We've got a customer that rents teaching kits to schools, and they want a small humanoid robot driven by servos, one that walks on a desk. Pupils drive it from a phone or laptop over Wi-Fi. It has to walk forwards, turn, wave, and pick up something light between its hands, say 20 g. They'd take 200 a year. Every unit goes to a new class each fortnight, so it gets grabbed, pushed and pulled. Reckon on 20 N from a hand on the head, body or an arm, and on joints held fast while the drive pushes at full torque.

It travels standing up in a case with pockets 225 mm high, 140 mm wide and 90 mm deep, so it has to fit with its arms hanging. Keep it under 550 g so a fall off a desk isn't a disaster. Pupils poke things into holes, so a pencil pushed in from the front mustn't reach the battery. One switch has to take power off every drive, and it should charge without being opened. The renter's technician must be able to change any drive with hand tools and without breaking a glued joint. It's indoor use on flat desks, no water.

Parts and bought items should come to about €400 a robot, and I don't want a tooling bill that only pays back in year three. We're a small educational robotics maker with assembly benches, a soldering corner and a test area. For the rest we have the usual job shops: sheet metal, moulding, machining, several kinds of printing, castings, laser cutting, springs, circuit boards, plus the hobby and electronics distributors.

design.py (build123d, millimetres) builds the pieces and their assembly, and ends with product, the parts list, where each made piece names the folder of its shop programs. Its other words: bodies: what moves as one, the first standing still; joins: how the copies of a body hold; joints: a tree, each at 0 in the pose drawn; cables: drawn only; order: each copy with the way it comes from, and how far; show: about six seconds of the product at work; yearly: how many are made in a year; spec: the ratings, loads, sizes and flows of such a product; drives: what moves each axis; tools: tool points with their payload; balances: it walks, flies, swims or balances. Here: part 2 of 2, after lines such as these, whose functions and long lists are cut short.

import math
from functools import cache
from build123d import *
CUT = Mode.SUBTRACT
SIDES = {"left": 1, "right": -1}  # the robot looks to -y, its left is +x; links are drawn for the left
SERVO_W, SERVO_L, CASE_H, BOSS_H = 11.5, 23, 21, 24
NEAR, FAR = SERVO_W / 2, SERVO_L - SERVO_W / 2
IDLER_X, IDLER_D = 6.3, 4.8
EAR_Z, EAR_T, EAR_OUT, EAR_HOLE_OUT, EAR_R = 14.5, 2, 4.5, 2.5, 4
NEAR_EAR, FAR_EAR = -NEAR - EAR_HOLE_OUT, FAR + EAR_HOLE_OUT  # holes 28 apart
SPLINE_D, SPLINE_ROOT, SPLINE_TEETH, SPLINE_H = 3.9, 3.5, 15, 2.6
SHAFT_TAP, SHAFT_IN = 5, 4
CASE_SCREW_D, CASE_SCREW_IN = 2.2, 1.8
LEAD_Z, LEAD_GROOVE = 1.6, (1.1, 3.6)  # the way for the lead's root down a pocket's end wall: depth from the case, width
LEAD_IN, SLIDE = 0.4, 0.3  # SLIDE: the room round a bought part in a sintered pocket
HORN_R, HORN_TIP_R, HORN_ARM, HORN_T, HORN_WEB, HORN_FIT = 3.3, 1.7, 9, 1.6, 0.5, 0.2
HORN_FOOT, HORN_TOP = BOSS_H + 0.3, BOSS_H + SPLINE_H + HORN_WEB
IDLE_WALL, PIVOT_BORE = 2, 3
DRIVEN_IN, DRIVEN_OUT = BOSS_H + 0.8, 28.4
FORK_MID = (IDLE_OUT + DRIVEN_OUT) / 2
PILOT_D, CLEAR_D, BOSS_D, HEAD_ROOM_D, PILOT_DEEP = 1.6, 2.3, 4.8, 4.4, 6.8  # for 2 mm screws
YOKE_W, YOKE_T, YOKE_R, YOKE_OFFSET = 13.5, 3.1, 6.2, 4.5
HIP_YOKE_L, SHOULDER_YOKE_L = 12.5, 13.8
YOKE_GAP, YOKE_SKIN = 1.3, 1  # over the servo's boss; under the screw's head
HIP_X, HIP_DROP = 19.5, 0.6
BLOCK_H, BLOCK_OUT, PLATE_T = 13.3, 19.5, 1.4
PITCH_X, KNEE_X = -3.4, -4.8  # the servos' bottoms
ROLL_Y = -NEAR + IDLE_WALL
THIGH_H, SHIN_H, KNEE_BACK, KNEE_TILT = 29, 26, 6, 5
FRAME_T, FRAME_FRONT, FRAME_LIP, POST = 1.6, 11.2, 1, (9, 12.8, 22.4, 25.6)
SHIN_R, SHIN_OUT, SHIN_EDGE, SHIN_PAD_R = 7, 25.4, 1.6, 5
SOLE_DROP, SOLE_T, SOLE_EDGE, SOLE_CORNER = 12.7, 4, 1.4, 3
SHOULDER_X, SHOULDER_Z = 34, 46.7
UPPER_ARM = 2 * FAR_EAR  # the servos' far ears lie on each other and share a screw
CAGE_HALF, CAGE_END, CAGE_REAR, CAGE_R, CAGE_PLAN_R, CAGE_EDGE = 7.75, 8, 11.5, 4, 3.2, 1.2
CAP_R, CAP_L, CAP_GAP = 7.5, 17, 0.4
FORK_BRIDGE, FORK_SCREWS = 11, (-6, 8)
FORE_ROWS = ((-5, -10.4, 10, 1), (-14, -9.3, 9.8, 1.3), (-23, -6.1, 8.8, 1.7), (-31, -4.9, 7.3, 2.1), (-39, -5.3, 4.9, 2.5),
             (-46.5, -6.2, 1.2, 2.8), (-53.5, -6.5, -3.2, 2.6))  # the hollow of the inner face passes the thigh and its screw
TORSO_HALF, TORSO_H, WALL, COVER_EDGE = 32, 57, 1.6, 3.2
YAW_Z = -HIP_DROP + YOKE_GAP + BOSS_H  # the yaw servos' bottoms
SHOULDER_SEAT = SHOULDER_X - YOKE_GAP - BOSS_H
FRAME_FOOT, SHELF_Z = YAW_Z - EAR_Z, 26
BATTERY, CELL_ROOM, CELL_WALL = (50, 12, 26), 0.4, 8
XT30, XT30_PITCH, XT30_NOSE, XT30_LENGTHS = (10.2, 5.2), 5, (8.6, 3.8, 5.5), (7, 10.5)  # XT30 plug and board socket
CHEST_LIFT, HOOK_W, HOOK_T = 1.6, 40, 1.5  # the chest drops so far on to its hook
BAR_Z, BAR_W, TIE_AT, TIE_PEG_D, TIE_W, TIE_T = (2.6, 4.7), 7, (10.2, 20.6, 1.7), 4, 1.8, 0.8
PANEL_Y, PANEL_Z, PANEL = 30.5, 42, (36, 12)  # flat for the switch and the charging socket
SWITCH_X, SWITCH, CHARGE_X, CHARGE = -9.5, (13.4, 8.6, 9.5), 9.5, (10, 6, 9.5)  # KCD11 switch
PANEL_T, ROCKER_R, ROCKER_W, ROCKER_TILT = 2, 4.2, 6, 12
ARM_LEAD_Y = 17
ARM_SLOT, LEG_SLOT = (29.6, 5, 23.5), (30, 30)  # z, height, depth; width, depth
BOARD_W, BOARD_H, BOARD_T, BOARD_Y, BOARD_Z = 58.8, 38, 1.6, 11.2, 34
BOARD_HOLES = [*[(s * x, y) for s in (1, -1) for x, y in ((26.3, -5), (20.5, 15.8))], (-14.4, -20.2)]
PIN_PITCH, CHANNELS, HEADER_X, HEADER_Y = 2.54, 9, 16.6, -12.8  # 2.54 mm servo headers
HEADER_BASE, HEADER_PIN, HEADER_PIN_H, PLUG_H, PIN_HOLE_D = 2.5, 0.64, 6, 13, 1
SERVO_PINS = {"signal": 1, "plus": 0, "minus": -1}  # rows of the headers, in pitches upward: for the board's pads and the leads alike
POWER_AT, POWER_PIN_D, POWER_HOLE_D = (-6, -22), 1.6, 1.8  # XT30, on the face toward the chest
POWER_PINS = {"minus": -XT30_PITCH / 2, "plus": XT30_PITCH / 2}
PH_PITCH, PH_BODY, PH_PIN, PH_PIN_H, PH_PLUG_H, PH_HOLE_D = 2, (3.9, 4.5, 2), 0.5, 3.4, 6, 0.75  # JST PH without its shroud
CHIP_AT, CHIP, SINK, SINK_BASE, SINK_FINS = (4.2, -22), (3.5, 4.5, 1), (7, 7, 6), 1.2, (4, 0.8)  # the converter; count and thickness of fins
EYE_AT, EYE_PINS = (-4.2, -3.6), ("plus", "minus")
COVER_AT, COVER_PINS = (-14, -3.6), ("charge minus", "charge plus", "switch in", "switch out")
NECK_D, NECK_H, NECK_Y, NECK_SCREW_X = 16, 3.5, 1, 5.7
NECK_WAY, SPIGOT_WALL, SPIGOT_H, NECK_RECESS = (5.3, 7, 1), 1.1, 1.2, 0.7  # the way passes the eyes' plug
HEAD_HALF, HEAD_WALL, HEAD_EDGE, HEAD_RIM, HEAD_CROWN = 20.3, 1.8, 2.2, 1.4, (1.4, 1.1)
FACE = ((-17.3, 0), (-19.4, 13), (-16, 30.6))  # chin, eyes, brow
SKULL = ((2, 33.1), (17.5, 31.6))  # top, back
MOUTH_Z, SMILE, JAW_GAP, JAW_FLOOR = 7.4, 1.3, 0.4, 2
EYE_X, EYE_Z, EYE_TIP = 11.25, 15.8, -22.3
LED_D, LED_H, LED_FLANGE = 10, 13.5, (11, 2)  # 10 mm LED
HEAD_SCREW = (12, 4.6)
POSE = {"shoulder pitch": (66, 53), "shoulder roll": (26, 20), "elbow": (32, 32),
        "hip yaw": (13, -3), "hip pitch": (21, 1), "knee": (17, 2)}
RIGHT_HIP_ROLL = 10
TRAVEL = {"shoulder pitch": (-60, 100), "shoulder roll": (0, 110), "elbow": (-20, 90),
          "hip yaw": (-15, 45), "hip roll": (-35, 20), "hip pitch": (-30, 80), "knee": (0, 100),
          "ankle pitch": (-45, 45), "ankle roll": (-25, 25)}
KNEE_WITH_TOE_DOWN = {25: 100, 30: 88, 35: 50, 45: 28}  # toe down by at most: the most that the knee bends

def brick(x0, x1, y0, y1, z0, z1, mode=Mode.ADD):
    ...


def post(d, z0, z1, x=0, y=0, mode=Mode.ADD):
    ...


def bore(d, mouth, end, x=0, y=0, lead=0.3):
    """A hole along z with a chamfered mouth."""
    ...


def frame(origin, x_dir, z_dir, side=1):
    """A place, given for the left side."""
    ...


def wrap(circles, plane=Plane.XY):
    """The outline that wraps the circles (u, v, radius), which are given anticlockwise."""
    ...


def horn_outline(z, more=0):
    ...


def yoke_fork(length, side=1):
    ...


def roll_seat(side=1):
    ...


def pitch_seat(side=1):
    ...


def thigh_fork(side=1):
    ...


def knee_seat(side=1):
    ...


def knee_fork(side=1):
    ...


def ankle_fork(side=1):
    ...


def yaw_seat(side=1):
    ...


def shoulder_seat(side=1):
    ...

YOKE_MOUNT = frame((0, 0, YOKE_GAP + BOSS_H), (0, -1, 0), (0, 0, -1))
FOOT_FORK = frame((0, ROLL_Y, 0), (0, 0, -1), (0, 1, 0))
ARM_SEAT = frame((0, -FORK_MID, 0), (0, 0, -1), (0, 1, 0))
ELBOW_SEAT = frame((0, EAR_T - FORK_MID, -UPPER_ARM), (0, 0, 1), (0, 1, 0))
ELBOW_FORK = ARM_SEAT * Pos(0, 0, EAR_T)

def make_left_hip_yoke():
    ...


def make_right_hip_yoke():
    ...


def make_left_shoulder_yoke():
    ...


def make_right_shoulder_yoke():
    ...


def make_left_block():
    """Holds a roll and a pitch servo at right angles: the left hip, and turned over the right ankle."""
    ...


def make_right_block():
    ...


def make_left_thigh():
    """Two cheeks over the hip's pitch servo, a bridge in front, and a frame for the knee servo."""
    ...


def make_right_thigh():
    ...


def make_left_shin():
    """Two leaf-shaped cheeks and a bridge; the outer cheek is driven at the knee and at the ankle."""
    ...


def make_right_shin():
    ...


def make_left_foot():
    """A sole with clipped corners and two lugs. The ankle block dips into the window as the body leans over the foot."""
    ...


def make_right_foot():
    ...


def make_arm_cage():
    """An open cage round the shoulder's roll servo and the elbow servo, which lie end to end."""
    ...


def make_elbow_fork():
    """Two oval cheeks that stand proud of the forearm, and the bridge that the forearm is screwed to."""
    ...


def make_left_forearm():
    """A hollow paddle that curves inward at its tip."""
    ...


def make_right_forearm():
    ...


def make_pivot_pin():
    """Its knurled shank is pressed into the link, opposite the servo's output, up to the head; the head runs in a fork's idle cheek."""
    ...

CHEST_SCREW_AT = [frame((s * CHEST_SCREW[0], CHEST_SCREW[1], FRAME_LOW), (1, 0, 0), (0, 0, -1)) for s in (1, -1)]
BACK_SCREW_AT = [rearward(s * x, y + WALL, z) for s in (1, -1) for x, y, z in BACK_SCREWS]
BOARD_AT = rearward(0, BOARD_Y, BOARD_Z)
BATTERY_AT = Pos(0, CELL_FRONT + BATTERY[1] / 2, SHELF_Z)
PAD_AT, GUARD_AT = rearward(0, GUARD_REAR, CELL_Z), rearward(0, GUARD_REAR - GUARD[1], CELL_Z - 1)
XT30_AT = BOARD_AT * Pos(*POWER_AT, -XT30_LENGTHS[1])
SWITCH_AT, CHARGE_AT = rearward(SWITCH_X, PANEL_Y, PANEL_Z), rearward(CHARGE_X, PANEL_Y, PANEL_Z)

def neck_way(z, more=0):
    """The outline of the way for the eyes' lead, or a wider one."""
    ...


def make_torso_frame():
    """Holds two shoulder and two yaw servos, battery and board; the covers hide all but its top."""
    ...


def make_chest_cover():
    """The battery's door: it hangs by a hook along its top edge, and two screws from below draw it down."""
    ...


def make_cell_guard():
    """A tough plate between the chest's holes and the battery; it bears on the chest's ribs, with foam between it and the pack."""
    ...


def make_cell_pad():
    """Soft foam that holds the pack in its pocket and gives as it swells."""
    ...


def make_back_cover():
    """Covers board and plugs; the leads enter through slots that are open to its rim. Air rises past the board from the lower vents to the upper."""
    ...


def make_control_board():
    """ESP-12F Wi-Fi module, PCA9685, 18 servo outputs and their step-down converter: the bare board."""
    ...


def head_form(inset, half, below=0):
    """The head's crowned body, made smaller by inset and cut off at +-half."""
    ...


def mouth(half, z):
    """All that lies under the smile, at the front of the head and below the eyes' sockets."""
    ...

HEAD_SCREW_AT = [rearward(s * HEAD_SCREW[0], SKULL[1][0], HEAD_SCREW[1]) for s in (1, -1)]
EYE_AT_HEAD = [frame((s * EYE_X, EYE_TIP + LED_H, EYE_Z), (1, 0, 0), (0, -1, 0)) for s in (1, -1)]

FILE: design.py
def make_head_shell():
    inner = HEAD_HALF - HEAD_WALL
    with BuildPart() as part:
        add(head_form(0, HEAD_HALF))
        sides = part.faces().sort_by(Axis.X)
        fillet([e for e in sides[0].edges() + sides[-1].edges() if e.center().Z > 1], HEAD_EDGE)
        with BuildSketch(Plane.XZ):  # the cheeks' lower edges are rounded
            for s in (1, -1):
                with Locations((s * (HEAD_HALF + 1 - HEAD_RIM / 2), HEAD_RIM / 2 - 1)):
                    Rectangle(HEAD_RIM + 2, HEAD_RIM + 2)
                with Locations((s * (HEAD_HALF - HEAD_RIM + 0.05), HEAD_RIM - 0.05)):
                    Circle(HEAD_RIM, mode=CUT)
        extrude(amount=HEAD_HALF + 2, both=True, mode=CUT)
        add(head_form(HEAD_WALL, inner, 1), mode=CUT)
        add(mouth(inner, MOUTH_Z), mode=CUT)
        with BuildPart(mode=Mode.PRIVATE) as sockets:
            with Locations(*EYE_AT_HEAD):
                post(LED_D + 2.8, LED_FLANGE[1], LED_H)
            add(head_form(HEAD_WALL / 2, HEAD_HALF), mode=Mode.INTERSECT)
        add(sockets.part)
        with Locations(*EYE_AT_HEAD):
            bore(LED_D + SLIDE, LED_FLANGE[1], LED_H, lead=0.1)
        with Locations(*HEAD_SCREW_AT):
            post(CLEAR_D, -HEAD_WALL - 0.5, 1, mode=CUT)
    return part.part


def make_jaw():
    """The floor of the head; its front shows under the mouth."""
    half, rear = HEAD_HALF - HEAD_WALL - JAW_GAP, SKULL[1][0] - HEAD_WALL
    with BuildPart() as part:
        add(head_form(JAW_GAP, HEAD_HALF))
        add(mouth(half, MOUTH_Z - JAW_GAP), mode=Mode.INTERSECT)
        brick(-half, half, FACE[0][0] + HEAD_CROWN[0] + HEAD_WALL, 0, JAW_FLOOR, MOUTH_Z, CUT)
        brick(-half, half, -11, rear, 0, JAW_FLOOR)
        for place in HEAD_SCREW_AT:
            x, z = place.position.X, HEAD_SCREW[1]
            brick(x - BOSS_D / 2, x + BOSS_D / 2, rear - PILOT_DEEP - 1.2, rear, 0, z + BOSS_D / 2)
            with Locations(place):
                bore(PILOT_D, -HEAD_WALL, -HEAD_WALL - PILOT_DEEP)
        front, top = EYE_TIP + LED_H + SLIDE, EYE_Z - 1.8
        for x in (-EYE_X, EYE_X):  # fingers that shut in the LEDs, each running out in a rib along the floor
            with BuildSketch(Plane.YZ.offset(x)):
                Polygon((front, 0), (rear - PILOT_DEEP - 1, 0), (rear - PILOT_DEEP - 1, HEAD_SCREW[1]), (front + 6, HEAD_SCREW[1]),
                        (front + 2.5, top), (front + 0.8, top), (front, top - 1.2), align=None)
            extrude(amount=2, both=True)
        with Locations((0, NECK_Y, 0)):
            bore(NECK_D + 0.2, 0, NECK_RECESS)
            add(extrude(neck_way(0), JAW_FLOOR, mode=Mode.PRIVATE), mode=CUT)
            for x in (-NECK_SCREW_X, NECK_SCREW_X):
                post(CLEAR_D, 0, JAW_FLOOR, x, 0, CUT)
    return part.part


def make_neck():
    top = NECK_H + NECK_RECESS
    with BuildPart() as part:
        post(NECK_D, 0, top)
        extrude(neck_way(0, SPIGOT_WALL), -SPIGOT_H)
        ends = part.faces().filter_by(Axis.Z).sort_by(Axis.Z)
        chamfer(ends[0].edges() + ends[-1].edges(), 0.3)
        extrude(neck_way(-SPIGOT_H), top + SPIGOT_H, mode=CUT)
        for x in (-NECK_SCREW_X, NECK_SCREW_X):
            post(CLEAR_D, 0, top, x, 0, CUT)
    return part.part


# ================================================================ bought parts
def make_servo_case():
    with BuildPart() as part:
        brick(-NEAR, FAR, -NEAR, NEAR, 0, CASE_H)
        fillet(part.edges().filter_by(Axis.Z), 0.6)
        for z in (4, EAR_Z - 0.5):  # seams of the three shells
            with BuildSketch(Plane.XY.offset(z)):
                with Locations(((FAR - NEAR) / 2, 0)):
                    Rectangle(SERVO_L + 1, SERVO_W + 1)
                    Rectangle(SERVO_L - 0.4, SERVO_W - 0.4, mode=CUT)
            extrude(amount=0.25, mode=CUT)
        with BuildSketch(Plane.XY.offset(EAR_Z)):
            with Locations(((FAR - NEAR) / 2, 0)):
                RectangleRounded(SERVO_L + 2 * EAR_OUT, SERVO_W, EAR_R)
            with Locations((NEAR_EAR, 0), (FAR_EAR, 0)):
                Circle(1.05, mode=CUT)
        extrude(amount=EAR_T)
        with Locations(((FAR - NEAR) / 2, 0, 0)), GridLocations(SERVO_L - 2 * CASE_SCREW_IN, SERVO_W - 2 * CASE_SCREW_IN, 2, 2):  # the case's screws
            post(CASE_SCREW_D + 0.3, 0, 0.8, mode=CUT)
            post(CASE_SCREW_D, 0.2, 0.8)
        post(SERVO_W - 0.3, CASE_H, BOSS_H)
        post(IDLER_D, CASE_H, BOSS_H, IDLER_X)
        post(SPLINE_D + 0.1, BOSS_H - SHAFT_IN, BOSS_H, mode=CUT)
    return part.part


def spline(z):
    with BuildSketch(Plane.XY.offset(z)) as teeth:
        steps = [(k * math.pi / SPLINE_TEETH, (SPLINE_ROOT if k % 2 else SPLINE_D) / 2) for k in range(2 * SPLINE_TEETH)]
        Polygon(*[(r * math.cos(t), r * math.sin(t)) for t, r in steps], align=None)
    return teeth.sketch


def make_servo_output():
    with BuildPart() as part:
        post(SPLINE_D, BOSS_H - SHAFT_IN, HORN_FOOT)
        extrude(spline(HORN_FOOT), BOSS_H + SPLINE_H - HORN_FOOT)
        post(2, BOSS_H + SPLINE_H - SHAFT_TAP, HORN_TOP, mode=CUT)
    return part.part


def make_servo_horn():
    with BuildPart() as part:
        post(2 * HORN_R, HORN_FOOT, HORN_TOP - HORN_T)
        extrude(horn_outline(HORN_TOP - HORN_T), HORN_T)
        extrude(spline(HORN_FOOT), BOSS_H + SPLINE_H - HORN_FOOT, mode=CUT)
        post(2.1, BOSS_H, HORN_TOP, mode=CUT)
    return part.part


def make_screw(length, tapping=True):
    """A 2 mm pan head screw with a cross recess: for plastics, or ISO 7045 M2."""
    head, rim, crown, high, point, tip = (1.9, 0.9, 1.3, 1.66, 1.6, 0.2) if tapping else (2, 0.7, 1.2, 1.6, 0.24, 0.75)
    with BuildPart() as part:
        with BuildSketch(Plane.XZ):
            with BuildLine():
                Polyline((crown, high), (0, high), (0, -length), (tip, -length), (1, point - length), (1, 0), (head, 0), (head, rim))
                SagittaArc((crown, high), (head, rim), 0.1)
            make_face()
        revolve(axis=Axis.Z)
        with Locations((0, 0, high)):
            Box(2, 0.5, 1.8, mode=CUT)
            Box(0.5, 2, 1.8, mode=CUT)
    return part.part


def make_eye_led():
    r = LED_D / 2
    with BuildPart() as part:
        with BuildSketch(Plane.XZ):
            with BuildLine():
                Polyline((0, LED_H), (0, 0), (LED_FLANGE[0] / 2, 0), (LED_FLANGE[0] / 2, LED_FLANGE[1]), (r, LED_FLANGE[1]), (r, LED_H - r))
                RadiusArc((0, LED_H), (r, LED_H - r), r)
            make_face()
        revolve(axis=Axis.Z)
        with Locations((0, 0, -1.5)), GridLocations(PIN_PITCH, 0, 2, 1):
            Box(0.5, 0.5, 3)
    return part.part


def make_pack(size, edge):
    """A wrapped pack that stands on z = 0."""
    with BuildPart() as part:
        Box(*size, align=(Align.CENTER, Align.CENTER, Align.MIN))
        fillet(part.edges(), edge)
    return part.part


def make_panel_part(size, switch):
    """The switch's case or the charging socket: a bezel on z = 0, and below it the body with two snap ears and two tabs."""
    w, h, deep = size
    with BuildPart() as part:
        brick(-w / 2 - 0.8, w / 2 + 0.8, -h / 2 - 0.9, h / 2 + 0.9, 0, 1.4)
        brick(-w / 2, w / 2, -h / 2, h / 2, -deep, 0)
        for s in (1, -1):
            brick(s * (w / 2 - 1.4), s * w, -h, h, 1 - deep, -1.2, CUT)
            with BuildSketch(Plane.XZ):
                ear = [(-0.6, -deep), (0, -deep), (0, -PANEL_T - 3), (0.75, -PANEL_T - 0.4), (0.75, -PANEL_T), (0, -PANEL_T), (0, -1.5), (-0.6, -1.5)]
                Polygon(*[(s * (w / 2 + x), z) for x, z in ear[::s]], align=None)
            extrude(amount=h / 4, both=True)
        with Locations((0, 0, -deep - 1.5)), GridLocations(w / 2, 0, 2, 1):
            Box(0.6, 2.8, 3)
        if switch:
            with Locations(Rot(90, 0, 0)):
                Cylinder(ROCKER_R + 0.1, ROCKER_W + 0.2, mode=CUT)
        else:
            brick(2.2 - w / 2, w / 2 - 2.2, 1 - h / 2, h / 2 - 1, 2 - deep, 1.4, CUT)
    return part.part


def make_switch_rocker():
    r = ROCKER_R
    with BuildPart() as part:
        with BuildSketch(Plane.XZ):
            Circle(r)
            Polygon((-r, 2.7), (0, 1.8), (r, 2.7), (r, r + 1), (-r, r + 1), align=None, mode=CUT)
        extrude(amount=ROCKER_W / 2, both=True)
    return part.part


def make_xt30(socket):
    """Plug and socket meet on z = 0."""
    w, h, deep = XT30_NOSE
    with BuildPart() as part:
        brick(-XT30[0] / 2, XT30[0] / 2, -XT30[1] / 2, XT30[1] / 2, 0, XT30_LENGTHS[1] if socket else -XT30_LENGTHS[0])
        with BuildSketch() as nose:
            Rectangle(w - 0.04 * socket, h - 0.04 * socket)
            chamfer(nose.vertices().group_by(Axis.X)[0], 1)
        extrude(amount=deep + 0.2 * socket, mode=CUT if socket else Mode.ADD)
        if socket:
            for x in POWER_PINS.values():
                post(POWER_PIN_D, XT30_LENGTHS[1], XT30_LENGTHS[1] + BOARD_T + 1, x)
    return part.part


def make_tie(circles):
    """A cable tie drawn tight round the circles, with its head on the first."""
    x, y, r = circles[0]
    with BuildPart() as part:
        extrude(wrap([(u, v, radius + TIE_T) for u, v, radius in circles]), TIE_W / 2, both=True)
        brick(x - 1.4, x + 1.4, y - r - 3, y - r - 0.1, -TIE_W / 2, TIE_W / 2)
        extrude(wrap(circles), TIE_W, both=True, mode=CUT)
    return part.part


def make_header(body, pitch, columns, rows, pin, proud=HEADER_PIN_H):
    with BuildPart() as part:
        Box(*body, align=(Align.CENTER, Align.CENTER, Align.MIN))
        with Locations((0, 0, -BOARD_T - 1.2)), GridLocations(pitch, pitch, columns, rows):
            Box(pin, pin, BOARD_T + 1.2 + body[2] + proud, align=(Align.CENTER, Align.CENTER, Align.MIN))
    return part.part


def make_plug(w, h, pitch, columns, rows, pin, high=PLUG_H):
    """Its contacts grip the header's pins; the wires enter by a slot from behind."""
    with BuildPart() as part:
        Box(w, h, high, align=(Align.CENTER, Align.CENTER, Align.MIN))
        chamfer(part.edges().filter_by(Axis.Z).group_by(Axis.X)[-1], 0.5)
        with GridLocations(pitch, pitch, columns, rows):
            Box(pin - 0.04, pin - 0.04, high, align=(Align.CENTER, Align.CENTER, Align.MIN), mode=CUT)
        with Locations((0, 0, high)):
            Box((columns - 1) * pitch + 1.4, (rows - 1) * pitch + 1.4, 1.1 * high, mode=CUT)
    return part.part


def make_converter_chip():
    with BuildPart() as part:
        Box(*CHIP, align=(Align.CENTER, Align.CENTER, Align.MIN))
    return part.part


def make_heat_sink():
    """Its fins stand upright in the robot."""
    (w, h, high), (count, thick) = SINK, SINK_FINS
    with BuildPart() as part:
        Box(w, h, SINK_BASE, align=(Align.CENTER, Align.CENTER, Align.MIN))
        with GridLocations((w - thick) / (count - 1), 0, count, 1):
            Box(thick, h, high, align=(Align.CENTER, Align.CENTER, Align.MIN))
    return part.part


def make_ph(pins, plug):
    """A JST PH header or its plug."""
    body = (PH_BODY[0] + (len(pins) - 1) * PH_PITCH, *PH_BODY[1:])
    return make_plug(*body[:2], PH_PITCH, len(pins), 1, PH_PIN, PH_PLUG_H) if plug else make_header(body, PH_PITCH, len(pins), 1, PH_PIN, PH_PIN_H)


def leg_length(hip, knee):
    """From the hip's roll axis to the ankle's, with the sole level."""
    thigh, shin = math.radians(hip), math.radians(hip - knee)
    return 2 * BLOCK_H + THIGH_H * math.cos(thigh) + SHIN_H * math.cos(shin) + KNEE_BACK * (math.sin(thigh) - math.sin(shin))


LEG = [leg_length(hip, knee) for hip, knee in zip(POSE["hip pitch"], POSE["knee"])]
LEG_HEIGHT = LEG[1] * math.cos(math.radians(RIGHT_HIP_ROLL))
POSE["hip roll"] = POSE["ankle roll"] = (math.degrees(math.acos(LEG_HEIGHT / LEG[0])), RIGHT_HIP_ROLL)
POSE["ankle pitch"] = tuple(knee - hip for hip, knee in zip(POSE["hip pitch"], POSE["knee"]))
TORSO = Pos(0, 0, HIP_DROP + HIP_YOKE_L + LEG_HEIGHT + SOLE_DROP)
HEAD = TORSO * Pos(0, 0, TORSO_H + NECK_H)


def chain(s):
    """For one side: joint, the link that it stands on, the link that it moves, its place on the first, its axis."""
    return [("hip yaw", "torso", "hip yoke", (s * HIP_X, 0, -HIP_DROP), (0, 0, s)),
            ("hip roll", "hip yoke", "hip", (-s * YOKE_OFFSET, -FORK_MID - ROLL_Y, -HIP_YOKE_L), (0, -s, 0)),
            ("hip pitch", "hip", "thigh", (0, 0, -BLOCK_H), (-1, 0, 0)),
            ("knee", "thigh", "shin", (0, KNEE_BACK, -THIGH_H), (1, 0, 0)),
            ("ankle pitch", "shin", "ankle", (0, -KNEE_BACK, -SHIN_H), (-1, 0, 0)),
            ("ankle roll", "ankle", "foot", (0, 0, -BLOCK_H), (0, s, 0)),
            ("shoulder pitch", "torso", "shoulder", (s * SHOULDER_X, 0, SHOULDER_Z), (-1, 0, 0)),
            ("shoulder roll", "shoulder", "upper arm", (s * SHOULDER_YOKE_L, 0, -YOKE_OFFSET), (0, -s, 0)),
            ("elbow", "upper arm", "forearm", (0, 0, -UPPER_ARM), (0, s, 0))]


LINK = {}  # (side, link): its place
for k, (side, s) in enumerate(SIDES.items()):
    LINK[side, "torso"] = TORSO
    for joint, on, moves, at, axis in chain(s):
        LINK[side, moves] = LINK[side, on] * Pos(*at) * Rot(*[a * POSE[joint][k] for a in axis])
ANKLE_BLOCK = Pos(0, 0, -BLOCK_H) * Rot(0, 180, 0)  # the other side's hip block, turned over


def shoulder_yoke_place(s):
    return Rot(0, -90 * s, 0)


def servos(side):
    """Each servo of one side: joint, link and place of the case, link and place of the output, seat of its screw, ears that are screwed."""
    s, both = SIDES[side], (NEAR_EAR, FAR_EAR)
    on_yoke, shoulder = HORN_TOP + YOKE_SKIN, shoulder_yoke_place(s)
    return [("hip yaw", "torso", yaw_seat(s), "hip yoke", YOKE_MOUNT, on_yoke, both),
            ("hip roll", "hip", roll_seat(s), "hip yoke", yoke_fork(HIP_YOKE_L, s), DRIVEN_OUT, both),
            ("hip pitch", "hip", pitch_seat(s), "thigh", thigh_fork(s), DRIVEN_OUT, (FAR_EAR,)),
            ("knee", "thigh", knee_seat(s), "shin", knee_fork(s), SHIN_OUT - KNEE_X, (NEAR_EAR,)),
            ("ankle pitch", "ankle", ANKLE_BLOCK * pitch_seat(-s), "shin", ankle_fork(s), SHIN_OUT - PITCH_X, (FAR_EAR,)),
            ("ankle roll", "ankle", ANKLE_BLOCK * roll_seat(-s), "foot", FOOT_FORK, DRIVEN_OUT, both),
            ("shoulder pitch", "torso", shoulder_seat(s), "shoulder", shoulder * YOKE_MOUNT, on_yoke, both),
            ("shoulder roll", "upper arm", ARM_SEAT, "shoulder", shoulder * yoke_fork(SHOULDER_YOKE_L, s), DRIVEN_OUT, ()),
            ("elbow", "upper arm", ELBOW_SEAT, "forearm", ELBOW_FORK, DRIVEN_OUT, both)]


# ================================================================ the copies of the small parts
PLACES, BODIES, COPY = {}, {"torso": []}, {}


def body_name(side, link):
    return link if link == "torso" else f"{side} {link}"


def copy_of(piece, place, side="left", link="torso", key=None):
    """Notes one more copy of a piece, on a link."""
    PLACES.setdefault(piece, []).append(LINK[side, link] * place)
    name = f"{piece}-{len(PLACES[piece])}"
    BODIES.setdefault(body_name(side, link), []).append(name)
    COPY.setdefault(key, []).append(name)
    return name


PLUG_ORDER = ("ankle roll", "ankle pitch", "knee", "hip pitch", "hip roll", "hip yaw", "shoulder pitch", "shoulder roll", "elbow")  # outward


def plug_x(joint):
    return HEADER_X + (PLUG_ORDER.index(joint) - (CHANNELS - 1) / 2) * PIN_PITCH


for side, s in SIDES.items():
    for joint, link, seat, fork_link, fork, screw_z, ears in servos(side):
        copy_of("Servo case", seat, side, link, (side, joint, "servo"))
        copy_of("Servo output", fork, side, fork_link, (side, joint, "servo"))
        copy_of("Servo horn", fork, side, fork_link, (side, joint, "horn"))
        copy_of("Knee screw" if joint == "knee" else "Output screw", fork * Pos(0, 0, screw_z), side, fork_link, (side, joint, "screw"))
        if link != "torso":
            copy_of("Pivot pin", seat * Pos(0, 0, -IDLE_WALL - EAR_T * (joint == "elbow")), side, link, (side, joint, "pin"))
        for x in ears:
            shared = joint == "elbow" and x == FAR_EAR
            copy_of("Long screw" if shared else "Tapping screw", seat * Pos(x, 0, EAR_Z + EAR_T), side, link, (side, joint, "ears"))
        copy_of("Servo plug", BOARD_AT * Pos(-s * plug_x(joint), HEADER_Y, BOARD_T + HEADER_BASE), key="plugs")
    copy_of("Leg tie", Pos(s * TIE_AT[0], *TIE_AT[1:]), key="leg ties")
    copy_of("Arm tie", frame((TORSO_HALF - WALL - 0.2 - TIE_W / 2, ARM_LEAD_Y + 1.4, ARM_SLOT[0]), (0, -s, 0), (1, 0, 0), s), key="arm ties")
    copy_of("Servo header", BOARD_AT * Pos(-s * HEADER_X, HEADER_Y, BOARD_T), key="headers")
    for y in FORK_SCREWS:
        copy_of("Tapping screw", Pos(0, y, 2 - CAP_L), side, "forearm", (side, "forearm screws"))
ON_NECK = Pos(0, 0, TORSO_H + NECK_H)
for key, places in (("chest screws", CHEST_SCREW_AT), ("back screws", BACK_SCREW_AT), ("head screws", [ON_NECK * p for p in HEAD_SCREW_AT])):
    for place in places:
        copy_of("Tapping screw", place, key=key)
for x, y in BOARD_HOLES:
    copy_of("Board screw", BOARD_AT * Pos(x, y, BOARD_T), key="board screws")
for x in (-NECK_SCREW_X, NECK_SCREW_X):
    copy_of("Neck screw", ON_NECK * Pos(x, NECK_Y, JAW_FLOOR), key="neck screws")

# ================================================================ wiring
LEAD_WIRE, SUPPLY_WIRE, COVER_WIRE, EYE_WIRE = 1, 1.8, 1.1, 0.8  # outside: 26, 18, 24 and 28 AWG
RED, DARK = "#b4231c plastic", "black plastic"
LEAD = {"#e8961e plastic": SERVO_PINS["signal"], RED: SERVO_PINS["plus"], "#4a2416 plastic": SERVO_PINS["minus"]}  # orange, red, brown: its row
PLUG_Z = BOARD_Z + HEADER_Y
PLUG_END = BOARD_Y + BOARD_T + HEADER_BASE + PLUG_H
LEAD_BEND = 4.2
TURN_Y, OVER_BOARD, UNDER_BOARD = PLUG_END + LEAD_BEND, 54.2, 12.6


def rounded(vector):
    return [round(v, 4) for v in vector]


def way(place, direction):
    """A direction on a link, in the frame of the whole robot."""
    return rounded((place * Pos(*direction)).position - place.position)


def wires(side, corners, d, colours):
    """Wires that lie side by side along the corners (link, point, across), each corner rounded as widely as its legs allow.
    The points are those of the left side; across, if given, is how the row lies after that corner.
    colours gives each wire's place in the row, counted upward at its end; a lead of three fans out in its plug to the header's pins."""
    flip = lambda v: (SIDES[side] * v[0], v[1], v[2])
    spots = [(LINK[side, c[0]] * Pos(*flip(c[1]))).position for c in corners]
    legs = [b - a for a, b in zip(spots, spots[1:])]
    room = [leg.length / (1 + (0 < k < len(legs) - 1)) for k, leg in enumerate(legs)]
    cut = [0, *map(min, room, room[1:]), 0]
    row, stations = Vector(1, 0, 0), []
    for k, leg in enumerate(legs):
        ahead = leg.normalized()
        if k:
            before = legs[k - 1].normalized()
            row -= (before + ahead) * (row.dot(ahead) / (1 + before.dot(ahead)))
        if len(corners[k]) > 2:
            wish = Vector(way(LINK[side, corners[k][0]], flip(corners[k][2])))
            wish = (wish - ahead * wish.dot(ahead)).normalized()
            row = wish * math.copysign(1, wish.dot(row))
        stations.append((corners[k][0], spots[k] + ahead * cut[k], ahead, row))
        if leg.length - cut[k] - cut[k + 1] > 1:
            stations.append((corners[k + 1][0], spots[k + 1] - ahead * cut[k + 1], ahead, row))
    if (stations[-1][1] - spots[-1]).length > 0.01:
        stations[-1] = (corners[-1][0], spots[-1], *stations[-1][2:])
    if len(colours) > 1:
        stations.append(("torso", spots[-1] + ahead * (PLUG_H - HEADER_PIN_H), ahead, row * PIN_PITCH / d))
    step = math.copysign(d, row.Z)
    return [{"d": d, "finish": colour,
             "through": [[body_name(side, link), rounded(at + row * step * n), rounded(ahead)]
                         for link, at, ahead, row in stations]}
            for colour, n in colours.items()]

def servo_leads():
    """The corners of each servo's lead on the left side, from its case to its plug."""
    X, Y, Z, T = (1, 0, 0), (0, 1, 0), (0, 0, 1), "torso"
    into_plug = lambda joint, z: [(T, (plug_x(joint), TURN_Y, z), Y), (T, (plug_x(joint), TURN_Y, PLUG_Z)), (T, (plug_x(joint), PLUG_END, PLUG_Z))]
    pitch_x, roll_y, mid, high = PITCH_X + LEAD_Z, ROLL_Y + LEAD_Z, -UPPER_ARM / 2, ARM_SLOT[0]

    def up_the_back(joint, column, row):
        x, y = TIE_AT[0] + column * 1.55 * LEAD_WIRE, TIE_AT[1] + TIE_PEG_D / 2 + (0.7 + row) * LEAD_WIRE
        return [(T, (x, y, -8), X), (T, (x, y, BAR_Z[1] + 4 - row)), *into_plug(joint, UNDER_BOARD)]

    def through_shin(x, y):
        """Through the shin's window, and behind the thigh in a loop that pays out when the hip swings."""
        return [("ankle", (x, -3, 11.4), X), ("shin", (x + 2, 8, -14.5)), ("shin", (x + 3, y - 2, -13)),
                ("thigh", (x + 6, y + 3, -24)), ("thigh", (23, y, -21)), ("thigh", (23, y, -7))]

    def armpit(joint, end, sense, y, z, lag):
        out, back = CAGE_HALF + 1.6, ARM_LEAD_Y + lag
        return [("upper arm", (0, y, end + sense * NEAR), Y), ("upper arm", (0, y, end + sense * (NEAR + 3.3))), ("upper arm", (out, y, end + sense * (NEAR + 3))),
                ("upper arm", (out, -7.2, z + sense * 7)), ("upper arm", (out, -7.2, z)), ("upper arm", (-14 - lag, -7.2, z)),
                ("shoulder", (5.5, 14 + lag, -19)), (T, (42, -3 + lag, 7 + lag)),
                (T, (38.5, back, 12)), (T, (37.5, back, high), Z), (T, (plug_x(joint), back, high), Z), *into_plug(joint, high)]

    return {
        "hip yaw": [(T, (HIP_X, NEAR, YAW_Z - 2.4), Z), (T, (HIP_X, 8.8, YAW_Z - 2.4)), (T, (24, 8.8, 19)), (T, (27.4, 8.8, 13.2)), (T, (27.4, 16, 13), X),
                    (T, (27.4, 24, 13)), (T, (plug_x("hip yaw"), 26, UNDER_BOARD)), *into_plug("hip yaw", UNDER_BOARD)],
        "hip roll": [("hip", (-NEAR, roll_y, 0), Z), ("hip", (-13, roll_y, -1)), ("hip", (-13, 9, -11)), ("hip", (-8, 30, -11)), *up_the_back("hip roll", 1, 0)],
        "hip pitch": [("hip", (pitch_x, -NEAR, -BLOCK_H), Z), ("hip", (pitch_x - 1, -12.5, 1.5 - BLOCK_H)), ("hip", (-15, -11, -7)), ("hip", (-17, 5, -4)),
                      ("hip", (-13, 29, -13)), *up_the_back("hip pitch", 1, 1)],
        "knee": [("thigh", (KNEE_X + LEAD_Z, KNEE_BACK + NEAR, 0.5 - THIGH_H), Z), ("thigh", (KNEE_X + LEAD_Z, 21, 1.5 - THIGH_H)),
                 ("thigh", (20, 20, -24)), ("thigh", (20, 21, -11)), ("hip", (-12, 21, -24)), ("hip", (-12, 35, -15)), *up_the_back("knee", 0, 2)],
        "ankle pitch": [("ankle", (pitch_x, -NEAR, 0), Z), ("ankle", (pitch_x, -13, -1)), ("ankle", (5, -15, 2), X), *through_shin(5, 25),
                        ("hip", (-6, 26, -23)), ("hip", (-9, 37, -17)), *up_the_back("ankle pitch", -1, 1)],
        "ankle roll": [("ankle", (-NEAR, roll_y, -BLOCK_H), Z), ("ankle", (-12.5, roll_y, -BLOCK_H)), ("ankle", (-12, -9, -5)), ("ankle", (-5, -14.5, 2.6), X), 
                       *through_shin(-2, 29), ("hip", (-12, 27, -24)), ("hip", (-15, 37, -15)), *up_the_back("ankle roll", -1, 0)],
        "shoulder pitch": [(T, (SHOULDER_SEAT + 2.2, -1, SHOULDER_Z + NEAR), X), (T, (SHOULDER_SEAT + 2.2, 1.2, OVER_BOARD)), (T, (SHOULDER_SEAT + 2.2, 20, OVER_BOARD)),
                           (T, (plug_x("shoulder pitch"), 22, 48)), (T, (plug_x("shoulder pitch"), 22, high), Z), *into_plug("shoulder pitch", high)],
        "shoulder roll": armpit("shoulder roll", 0, 1, LEAD_Z + 1 - FORK_MID, mid + 0.8, 0),
        "elbow": armpit("elbow", -UPPER_ARM, -1, LEAD_Z + 1 + EAR_T - FORK_MID, mid - 0.8, 1.3)}


def torso_wires():
    """Battery, cover and eye wires: thickness, colour and corners. Those to the back cover lie in loops, so that it lifts clear of its plug."""
    leg_y, leg_z, inner = EYE_TIP + LED_H + 3, TORSO_H + NECK_H + EYE_Z, EYE_X - PIN_PITCH / 2
    ph_end, tab_y = BOARD_Y + BOARD_T + PH_BODY[2] + PH_PLUG_H, PANEL_Y - SWITCH[2] - 1.5
    on_pin = lambda at, pins, name, y: (-at[0] - (pins.index(name) - (len(pins) - 1) / 2) * PH_PITCH, y, BOARD_Z + at[1])
    into_ph = lambda *pin: [on_pin(*pin, ph_end + 5), on_pin(*pin, ph_end - PH_PLUG_H + PH_PIN_H)]
    runs = [(EYE_WIRE, RED, [(inner, leg_y, leg_z), (inner, leg_y + 4, leg_z), (-inner, leg_y + 4, leg_z), (-inner, leg_y, leg_z)])]
    for s, pole, colour in ((1, "plus", RED), (-1, "minus", DARK)):
        leg, lane, (x, y, z) = s * (EYE_X + PIN_PITCH / 2), s * 0.5, (XT30_AT * Pos(POWER_PINS[pole], 0, -XT30_LENGTHS[0])).position
        runs += [(SUPPLY_WIRE, colour, [(x, y - 3.6 * SUPPLY_WIRE - 2, SHELF_Z), (x, y - 3.6 * SUPPLY_WIRE - 2, z), (x, y, z)]),
                 (EYE_WIRE, colour, [(leg, leg_y, leg_z), (leg, NECK_Y, leg_z), (lane, NECK_Y, leg_z - 6), (lane, NECK_Y, OVER_BOARD + 5),
                                     (lane, NECK_Y, OVER_BOARD), (lane, 21, OVER_BOARD), (lane, ph_end + 5, 44), (lane, ph_end + 5, 38),
                                     *into_ph(EYE_AT, EYE_PINS, pole)])]
    tabs = [x + s * size[0] / 4 for x, size in ((CHARGE_X, CHARGE), (SWITCH_X, SWITCH)) for s in (1, -1)]
    for n, (pin, x, colour) in enumerate(zip(COVER_PINS, tabs, (DARK, RED, RED, RED))):
        pin_x, pin_y, pin_z = on_pin(COVER_AT, COVER_PINS, pin, ph_end + 9.5 - 1.2 * n)
        turn_x = -18.5 + 1.2 * n
        runs.append((COVER_WIRE, colour, [(x, tab_y, PANEL_Z - 1.4), (x, tab_y, 33.6 + 0.4 * n), (turn_x, 21.5, 33.6), (turn_x, pin_y, 33.6), (pin_x - 7, pin_y + 1, 33.4),
                                          (pin_x, pin_y, pin_z), into_ph(COVER_AT, COVER_PINS, pin)[1]]))
    return runs


CABLES = [wire for side in SIDES for corners in servo_leads().values() for wire in wires(side, corners, LEAD_WIRE, LEAD)]
CABLES += [wire for d, colour, run in torso_wires() for wire in wires("left", [("torso", at) for at in run], d, {colour: 0})]

if __name__ == "__main__":
    left_block, right_block, cage, elbow_fork = make_left_block(), make_right_block(), make_arm_cage(), make_elbow_fork()
    case, output, horn, pin, led = make_servo_case(), make_servo_output(), make_servo_horn(), make_pivot_pin(), make_eye_led()
    output_screw, knee_screw = make_screw(5, False), make_screw(6, False)
    board_screw, tapping_screw, long_screw, neck_screw = (make_screw(length) for length in (6, 8, 10, 12))
    header = make_header((CHANNELS * PIN_PITCH, 3 * PIN_PITCH, HEADER_BASE), PIN_PITCH, CHANNELS, 3, HEADER_PIN)
    plug = make_plug(2.5, 7.6, PIN_PITCH, 1, 3, HEADER_PIN)
    leg_tie, arm_tie = make_tie([(0, 0, TIE_PEG_D / 2), (1.2, 3.6, 2.3), (-1.2, 3.6, 2.3)]), make_tie([(0, -0.3, 2.3), (0, 0.3, 2.3)])
    on_board = lambda at, z=0: TORSO * BOARD_AT * Pos(*at, BOARD_T + z)
    assembly = Compound(children=[
        TORSO * make_torso_frame(),  # Torso frame-1
        TORSO * make_chest_cover(),  # Chest cover-1
        TORSO * GUARD_AT * make_cell_guard(),  # Cell guard-1
        TORSO * PAD_AT * make_cell_pad(),  # Cell pad-1
        TORSO * make_back_cover(),  # Back cover-1
        TORSO * Pos(0, NECK_Y, TORSO_H) * make_neck(),  # Neck-1
        HEAD * make_jaw(),  # Jaw-1
        HEAD * make_head_shell(),  # Head shell-1
        *[HEAD * place * led for place in EYE_AT_HEAD],  # Eye LED
        LINK["left", "hip yoke"] * make_left_hip_yoke(),  # Left hip yoke-1
        LINK["right", "hip yoke"] * make_right_hip_yoke(),  # Right hip yoke-1
        LINK["left", "hip"] * left_block,  # Left block-1
        LINK["right", "hip"] * right_block,  # Right block-1
        LINK["left", "thigh"] * make_left_thigh(),  # Left thigh-1
        LINK["right", "thigh"] * make_right_thigh(),  # Right thigh-1
        LINK["left", "shin"] * make_left_shin(),  # Left shin-1
        LINK["right", "shin"] * make_right_shin(),  # Right shin-1
        LINK["left", "ankle"] * ANKLE_BLOCK * right_block,  # Right block-2
        LINK["right", "ankle"] * ANKLE_BLOCK * left_block,  # Left block-2
        LINK["left", "foot"] * make_left_foot(),  # Left foot-1
        LINK["right", "foot"] * make_right_foot(),  # Right foot-1
        LINK["left", "shoulder"] * shoulder_yoke_place(1) * make_left_shoulder_yoke(),  # Left shoulder yoke-1
        LINK["right", "shoulder"] * shoulder_yoke_place(-1) * make_right_shoulder_yoke(),  # Right shoulder yoke-1
        *[LINK[side, "upper arm"] * cage for side in SIDES],  # Arm cage
        *[LINK[side, "forearm"] * elbow_fork for side in SIDES],  # Elbow fork
        LINK["left", "forearm"] * make_left_forearm(),  # Left forearm-1
        LINK["right", "forearm"] * make_right_forearm(),  # Right forearm-1
        *[place * pin for place in PLACES["Pivot pin"]],  # Pivot pin
        *[place * case for place in PLACES["Servo case"]],  # Servo case
        *[place * output for place in PLACES["Servo output"]],  # Servo output
        *[place * horn for place in PLACES["Servo horn"]],  # Servo horn
        *[place * output_screw for place in PLACES["Output screw"]],  # Output screw
        *[place * knee_screw for place in PLACES["Knee screw"]],  # Knee screw
        *[place * tapping_screw for place in PLACES["Tapping screw"]],  # Tapping screw
        *[place * long_screw for place in PLACES["Long screw"]],  # Long screw
        *[place * board_screw for place in PLACES["Board screw"]],  # Board screw
        *[place * neck_screw for place in PLACES["Neck screw"]],  # Neck screw
        TORSO * BOARD_AT * make_control_board(),  # Control board-1
        on_board(CHIP_AT) * make_converter_chip(),  # Converter chip-1
        on_board(CHIP_AT, CHIP[2]) * make_heat_sink(),  # Heat sink-1
        *[place * header for place in PLACES["Servo header"]],  # Servo header
        *[place * plug for place in PLACES["Servo plug"]],  # Servo plug
        on_board(EYE_AT) * make_ph(EYE_PINS, False),  # Eye header-1
        on_board(EYE_AT, PH_BODY[2]) * make_ph(EYE_PINS, True),  # Eye plug-1
        on_board(COVER_AT) * make_ph(COVER_PINS, False),  # Cover header-1
        on_board(COVER_AT, PH_BODY[2]) * make_ph(COVER_PINS, True),  # Cover plug-1
        TORSO * BATTERY_AT * make_pack(BATTERY, 2),  # Battery-1
        TORSO * XT30_AT * make_xt30(False),  # Battery plug-1
        TORSO * XT30_AT * make_xt30(True),  # Battery socket-1
        TORSO * SWITCH_AT * make_panel_part(SWITCH, True),  # Switch case-1
        TORSO * SWITCH_AT * Rot(0, -ROCKER_TILT, 0) * make_switch_rocker(),  # Switch rocker-1
        TORSO * CHARGE_AT * make_panel_part(CHARGE, False),  # Charging socket-1
        *[place * leg_tie for place in PLACES["Leg tie"]],  # Leg tie
        *[place * arm_tie for place in PLACES["Arm tie"]],  # Arm tie
    ])

# ================================================================ joints, drives and the order of assembly
LINK_PIECES = {side: {"hip yoke": [f"{Side} hip yoke-1"], "hip": [f"{Side} block-1"], "thigh": [f"{Side} thigh-1"], "shin": [f"{Side} shin-1"],
                      "ankle": [f"{Other} block-2"], "foot": [f"{Side} foot-1"], "shoulder": [f"{Side} shoulder yoke-1"],
                      "upper arm": [f"Arm cage-{n}"], "forearm": [f"Elbow fork-{n}", f"{Side} forearm-1"]}
               for side, Side, Other, n in (("left", "Left", "Right", 1), ("right", "Right", "Left", 2))}
STALL = 0.18  # N m at 5.5 V. The servo's maker gives no rated torque; half of the stall torque is taken
JOINTS, DRIVES, JOINS, LIMB_STEPS = [], [], [], []
# Each servo is driven to the middle of its joint's travel before its horn goes on, at the nearest tooth. When the robot is closed, each channel
# is trimmed until the line on its cheek points along its servo, or the yoke's notch meets the covers' seam; the controller stores that as zero.
ORDER = [{"put": ["Torso frame-1"]}]


def put(copies, place, direction, travel=30):
    return {"put": list(copies), "from": way(place, direction), "travel": travel}


for k, (side, s) in enumerate(SIDES.items()):
    pieces, part = LINK_PIECES[side], lambda joint, what: COPY.get((side, joint, what), [])
    for link, names in pieces.items():
        BODIES[body_name(side, link)] += names
    for joint, on, moves, at, axis in chain(s):
        JOINTS.append({"name": f"{side} {joint}", "type": "hinge", "on": body_name(side, on), "moves": body_name(side, moves),
                       "at": rounded(LINK[side, moves].position), "axis": way(LINK[side, moves], axis),
                       "range": [round(end - POSE[joint][k], 2) for end in TRAVEL[joint]]})
        DRIVES.append({"joint": f"{side} {joint}", "by": part(joint, "servo"), "rated": STALL / 2, "peak": STALL, "speed": 550, "brake": False})
    seats, forks, fitting = {}, {}, {}
    for joint, link, seat, fork_link, fork, screw_z, ears in servos(side):
        seats[joint], forks[joint] = LINK[side, link] * seat, LINK[side, fork_link] * fork
        if link != "torso":
            JOINS += [[*part(joint, "pin"), pieces[link][0], "press"], [*part(joint, "pin"), pieces[fork_link][0], "snap"]]
        into = put(part(joint, "servo"), seats[joint], (0, 0, 1))
        if joint == "knee":  # up into the frame from below, then sideways behind its lip
            into = {"put": into["put"], "path": [way(seats[joint], (0, 0, FRAME_LIP + 0.2)), way(seats[joint], (0, 25 * s, 0))]}
        fitting[joint] = [put(part(joint, "pin"), seats[joint], (0, 0, -1), 10), into, put(part(joint, "ears"), seats[joint], (0, 0, 1), 15),
                          put(part(joint, "horn"), seats[joint], (0, 0, 1), 10)]
    fit = lambda *joints: [step for joint in joints for step in fitting[joint] if step["put"]]
    lock = lambda joint: put(part(joint, "screw"), forks[joint], (0, 0, 1), 8)
    group = lambda link, steps: {"group": f"{side} {link}", "steps": [{"put": pieces[link][:1]}, *steps]}
    slide = lambda copy, joint, sense: [put([copy], forks[joint], (sense, 0, 0), 40), lock(joint)]
    ORDER += fit("hip yaw", "shoulder pitch")
    for link, joint in (("hip yoke", "hip yaw"), ("shoulder", "shoulder pitch")):
        ORDER += [put(pieces[link], forks[joint], (0, 0, 1), 20), lock(joint)]
    LIMB_STEPS += [
        group("hip", fit("hip pitch", "hip roll")), *slide(f"@{side} hip", "hip roll", -1),
        group("thigh", fit("knee")), *slide(f"@{side} thigh", "hip pitch", 1),
        *slide(*pieces["shin"], "knee", 1),
        group("ankle", fit("ankle pitch", "ankle roll")), *slide(f"@{side} ankle", "ankle pitch", -1),
        *slide(*pieces["foot"], "ankle roll", 1),
        group("upper arm", fit("shoulder roll", "elbow")), *slide(f"@{side} upper arm", "shoulder roll", -1),
        group("forearm", [put(pieces["forearm"][1:], LINK[side, "forearm"], (0, 0, -1)),
                          put(COPY[side, "forearm screws"], LINK[side, "forearm"], (0, 0, 1))]),
        *slide(f"@{side} forearm", "elbow", 1)]

FRONT, REAR, UP = (TORSO, (0, -1, 0)), (TORSO, (0, 1, 0)), (TORSO, (0, 0, 1))
HEADERS = [*COPY["headers"], "Eye header-1", "Cover header-1"]
ORDER += [
    put(["Neck-1"], *UP), put(["Jaw-1"], *UP), put(COPY["neck screws"], *UP),
    # the eyes come with their lead, whose plug drops through jaw and neck ahead of the head
    {"group": "head", "steps": [{"put": ["Head shell-1"]}, {"put": ["Eye LED-1", "Eye LED-2"], "path": [[0, LED_H, 0], [0, 0, -30]]}]},
    put(["@head"], *UP), put(COPY["head screws"], *REAR),
    *LIMB_STEPS,
    {"group": "board", "steps": [{"put": ["Control board-1"]}, put(["Converter chip-1", *HEADERS], *REAR), put(["Battery socket-1"], *FRONT),
                                 put(["Heat sink-1"], *REAR)]},
    put(["@board"], *REAR, 40), put(COPY["board screws"], *REAR),
    *[put(pair, *REAR) for pair in zip(COPY["plugs"], COPY["plugs"][CHANNELS:])], put(["Eye plug-1"], *REAR),
    {"put": COPY["leg ties"] + COPY["arm ties"], "in_place": "tied"},
    # switch and socket are soldered to the cover's lead on the bench; its plug goes on while the cover is held off
    {"group": "back", "steps": [{"put": ["Back cover-1"]}, put(["Switch case-1", "Switch rocker-1"], *REAR), put(["Charging socket-1"], *REAR)]},
    put(["Cover plug-1"], *REAR), put(["@back"], *REAR, 40), put(COPY["back screws"], *REAR),
    put(["Battery-1"], *FRONT), put(["Battery plug-1"], *FRONT),
    {"group": "chest", "steps": [{"put": ["Chest cover-1"]}, put(["Cell guard-1"], *REAR), put(["Cell pad-1"], *REAR)]},
    {"put": ["@chest"], "path": [[0, 0, CHEST_LIFT], [0, -40, 0]]}, put(COPY["chest screws"], TORSO, (0, 0, -1), 10)]
JOINS += [*[[name, "Control board-1", "solder"] for name in (*HEADERS, "Battery socket-1", "Converter chip-1")],
          ["Heat sink-1", "Converter chip-1", "glue"],
          *[[name, COPY["headers"][n // CHANNELS], "press"] for n, name in enumerate(COPY["plugs"])],
          ["Cover plug-1", "Cover header-1", "press"], ["Eye plug-1", "Eye header-1", "press"], ["Battery plug-1", "Battery socket-1", "press"],
          *[[name, "Torso frame-1", "tie"] for name in COPY["leg ties"]],
          ["Cell guard-1", "Chest cover-1", "glue"], ["Cell pad-1", "Cell guard-1", "glue"],
          ["Switch case-1", "Back cover-1", "snap"], ["Charging socket-1", "Back cover-1", "snap"]]
BODIES["rocker"] = ["Switch rocker-1"]
JOINTS.append({"name": "switch", "type": "hinge", "on": "torso", "moves": "rocker", "at": rounded((TORSO * SWITCH_AT).position),
               "axis": way(SWITCH_AT, (0, 1, 0)), "range": [0, 2 * ROCKER_TILT], "holds_by": ["Switch case-1", "Switch rocker-1"]})


def stride(forward, lift, roll, yaw=0):
    """The six angles of a leg whose level sole lies so far ahead of the hip and above the floor."""
    thigh, shin = math.hypot(THIGH_H, KNEE_BACK), math.hypot(SHIN_H, KNEE_BACK)
    down = (LEG_HEIGHT - lift) / math.cos(math.radians(roll)) - 2 * BLOCK_H
    span, lean = math.hypot(forward, down), math.atan2(forward, down)
    corner = lambda a, b: math.acos((a * a + span * span - b * b) / (2 * a * span))
    hip = math.degrees(lean + corner(thigh, shin) + math.atan2(KNEE_BACK, THIGH_H))
    ankle = math.degrees(corner(shin, thigh) - lean + math.atan2(KNEE_BACK, SHIN_H))
    assert hip + ankle <= max(knee for toe, knee in KNEE_WITH_TOE_DOWN.items() if -ankle <= toe)
    return {"hip yaw": yaw, "hip roll": roll, "hip pitch": hip, "knee": hip + ankle, "ankle pitch": ankle, "ankle roll": roll}


def arm(pitch, roll, elbow):
    return {"shoulder pitch": pitch, "shoulder roll": roll, "elbow": elbow}


def posture(seconds, left, right):
    return {"move": {f"{side} {joint}": round(angle - POSE[joint][k], 1) for k, (side, angles) in enumerate(zip(SIDES, (left, right)))
                     for joint, angle in angles.items()}, "seconds": seconds}


# The walk is static: the body leans until its mass centre is well over the stance sole, and only then does the other foot lift.
# The legs stay parallel and the stance side's arm reaches out, which keeps that hip's roll servo under its rated torque.
CROUCH, LEAN, STEP, LIFT, TURN = 1.5, 11, 15, 8.5, 12
SPREAD, STANCE = stride(0, CROUCH, 0) | arm(0, 100, -10), stride(0, CROUCH, -LEAN) | arm(10, 80, -10)
BEHIND, BESIDE, AHEAD = (stride(forward, CROUCH, LEAN) | arm(30, 12, 0) for forward in (-STEP, 0, STEP))
SWING = stride(STEP / 2, CROUCH + LIFT, LEAN, TURN) | arm(30, 12, 0)
HANDS_MEET, EASY = ([stride(s * STEP / 2, CROUCH, 0) | arms for s in SIDES.values()] for arms in (arm(80, 5, 50), arm(20, 20, 15)))
SHOW = [{"move": {"switch": 2 * ROCKER_TILT}, "seconds": 0.2}, {"light": True, "seconds": 0.2}, posture(0.8, SPREAD, SPREAD),
        posture(0.6, STANCE, BESIDE), posture(0.45, STANCE, SWING), posture(0.45, STANCE, AHEAD),
        posture(0.9, BEHIND, STANCE), posture(0.55, SWING, STANCE), posture(0.45, AHEAD, STANCE),
        posture(0.9, *HANDS_MEET), posture(0.7, *EASY)]

PRINTED = ["Torso frame", "Chest cover", "Back cover", "Neck", "Jaw", "Head shell", "Arm cage", "Elbow fork",
           *[f"{side} {name}" for name in ("hip yoke", "block", "thigh", "shin", "foot", "shoulder yoke", "forearm") for side in ("Left", "Right")]]
SERVO = "metal-gear micro servo ES08MA II, 32 x 11.5 x 24, 4.8 to 6 V, 0.2 A moving, with potentiometer and driver"
SWITCH_UNIT = "miniature snap-in rocker switch KCD11, 6 A"
BLACK = {"finish": "black plastic", "material": "PA6"}

product = {
    "name": "18-servo desktop humanoid",
    "yearly": 200,
    "pieces": {
        **{name: {"folder": name.lower().replace(" ", "_"), "material": "PA12", "finish": "#ecece6 plastic"} for name in PRINTED},
        "Pivot pin": {"folder": "pivot_pin", "material": "stainless steel 303", "finish": "stainless steel"},
        "Cell guard": {"folder": "cell_guard", "material": "PC V0", "finish": "#4f7d2c plastic"},
        "Cell pad": {"folder": "cell_pad", "material": "foam", "finish": "dark grey foam"},
        "Control board": {"folder": "control_board", "material": "FR4", "finish": "green plastic"},
        "Servo case": {"bought": SERVO, "finish": "black plastic", "material": "ABS", "grams": 11.4},
        "Servo output": {"bought": SERVO, "finish": "brass", "material": "brass C360", "grams": 0.6,
                         "threads": [{"male": False, "d": 2, "pitch": 0.4, "from": [0, 0, BOSS_H + SPLINE_H], "to": [0, 0, BOSS_H + SPLINE_H - SHAFT_TAP]}]},
        "Servo horn": {"bought": "nylon servo horn, 15-tooth spline, one short arm", **BLACK, "grams": 0.1},
        # the M2 screws have a nylon locking patch, which their standard's name leaves out
        "Output screw": {"bought": "ISO7045 M2x5", "finish": "blackened steel"},
        "Knee screw": {"bought": "ISO7045 M2x6", "finish": "blackened steel"},
        "Board screw": {"bought": "TAPPING 2x6"},
        "Tapping screw": {"bought": "TAPPING 2x8"},
        "Long screw": {"bought": "TAPPING 2x10"},
        "Neck screw": {"bought": "TAPPING 2x12"},
        "Eye LED": {"bought": "red 10 mm LED, 2 V 20 mA", "finish": "#4a0d0b plastic", "material": "acrylic", "grams": 1.1},
        "Converter chip": {"bought": "TPS548A20 step-down converter chip, 15 A, VQFN-28", "finish": "black plastic", "material": "PA6", "grams": 0.05},
        "Heat sink": {"bought": "stick-on heat sink 7 x 7 x 6 with thermal tape", "finish": "aluminium", "material": "aluminium 6063", "grams": 0.45},
        "Servo header": {"bought": "pin header 3 x 9, 2.54 mm, 3 A a pin", **BLACK, "grams": 1.8},
        "Servo plug": {"bought": "servo plug, 3 pins, 2.54 mm, 3 A", **BLACK, "grams": 0.3},
        "Cover header": {"bought": "JST PH header, 4 pins, 2 A", "finish": "white plastic", "material": "PA6", "grams": 0.2},
        "Cover plug": {"bought": "JST PH plug, 4 pins, 2 A", "finish": "white plastic", "material": "PA6", "grams": 0.3},
        "Eye header": {"bought": "JST PH header, 2 pins", "finish": "white plastic", "material": "PA6", "grams": 0.1},
        "Eye plug": {"bought": "JST PH plug, 2 pins", "finish": "white plastic", "material": "PA6", "grams": 0.2},
        "Battery": {"bought": "lithium polymer battery 2S 7.4 V 500 mAh 30C, with 15 A protection, balancer, low-voltage cut-off and thermistor",
                    "finish": "#33507f plastic", "material": "PVC", "grams": 30},
        "Battery plug": {"bought": "XT30 plug, 15 A, on the battery's lead", "finish": "yellow plastic", "material": "PA6", "grams": 0.9},
        "Battery socket": {"bought": "XT30UPB board socket, 15 A", "finish": "yellow plastic", "material": "PA6", "grams": 0.9},
        "Switch case": {"bought": SWITCH_UNIT, **BLACK, "grams": 1.7},
        "Switch rocker": {"bought": SWITCH_UNIT, **BLACK, "grams": 0.3},
        "Charging socket": {"bought": "keyed snap-in panel socket, 2 pins, for an 8.4 V 0.5 A charger", **BLACK, "grams": 1},
        **{name: {"bought": "cable tie 1.8 x 60", "finish": "white plastic", "material": "PA6", "grams": 0.1} for name in ("Leg tie", "Arm tie")},
    },
    "bodies": BODIES,
    "joins": JOINS,
    "joints": JOINTS,
    "drives": DRIVES,
    "tools": [{"on": LINK_PIECES[side]["forearm"][1], "at": rounded((LINK[side, "forearm"] * Pos(-s * 7, 1, FORE_ROWS[-2][0])).position), "payload_kg": 0.01}
              for side, s in SIDES.items()],
    "balances": True,
    # Rails. A servo takes 0.2 A moving, 0.4 A at its rated torque and 0.7 A starting or stalled: all 18 take 3.6, 7.2 and 12.6 A.
    #   Battery: 6.4 to 8.4 V, 15 A, by 18 AWG and its XT30 plug to the board's 15 A fuse. With all servos stalled it gives 11.5 A at 6.4 V.
    #   Servo rail: 5.5 V, 15 A, from the board's TPS548A20 step-down converter through the inner planes to the headers.
    #     It loses about 0.5 W at 3.6 A and 1.2 W at 7.2 A. With the logic's 0.6 W that warms the board's 54 cm2 by 20 and 35 K;
    #     the chip carries a heat sink, and the board stands between the back's vents, 19 behind the pack and with the frame between.
    #   Auxiliary: battery voltage behind a 0.75 A resettable fuse, for the switch and the charging socket, by 24 AWG and the cover's JST PH plug.
    #   Logic rail: 3.3 V, 0.3 A, from the board's AMS1117, for the ESP-12F and the PCA9685. It is fed from the switch, and not from the servo rail.
    # Stop. The switch feeds the logic and the converter's bias and enable inputs: off, it takes both supply and pulses from all drives,
    #   and the board draws only leakage from the pack.
    # Servos. Each holds its own motor driver and potentiometer and has no brake; its three-wire 26 AWG lead ends in a plug on the board,
    #   orange at the top, as the board is marked. The header is the usual one without a key: plus is in the middle and each pulse
    #   has 220 ohms in series, so a plug turned round does no harm.
    #   The PCA9685 gives 16 servos their pulses, and two pins of the ESP-12F the other two.
    #   Each lead is 250 long; its spare length lies folded in the back cover and isn't drawn
    # Eyes. Two LEDs in series behind 150 ohms on the servo rail, 10 mA, by 28 AWG through the neck and a JST PH plug.
    # Charging. 8.4 V, 0.5 A, from the socket through a diode, which keeps the socket dead, and both fuses; the pack balances and protects itself.
    # Service. Two screws from below free the chest; the battery's plug then stands free in its bay, and the pack slides out forward.
    #   Four screws and one plug free the back cover.
    "cables": CABLES,
    "order": ORDER,
    "show": SHOW,
    # The loads are a servo's stall torque at each joint of one side, and a hand on head, chest, back and forearm.
    "spec": {"size": [None, None, 200], "grams": 440, "volts": 7.4,
             "loads": [*[{"joint": f"left {joint}", "newton_metres": STALL} for joint in TRAVEL],
                       {"on": "Head shell-1", "newtons": 20, "way": [0, 1, 0]}, {"on": "Chest cover-1", "newtons": 20, "way": [0, 1, 0]},
                       {"on": "Chest cover-1", "newtons": 20, "way": [0, -1, 0]}, {"on": "Back cover-1", "newtons": 20, "way": [1, 0, 0]},
                       {"on": "Left forearm-1", "newtons": 20, "way": way(LINK["left", "upper arm"], (0, 0, -1))}]},
}
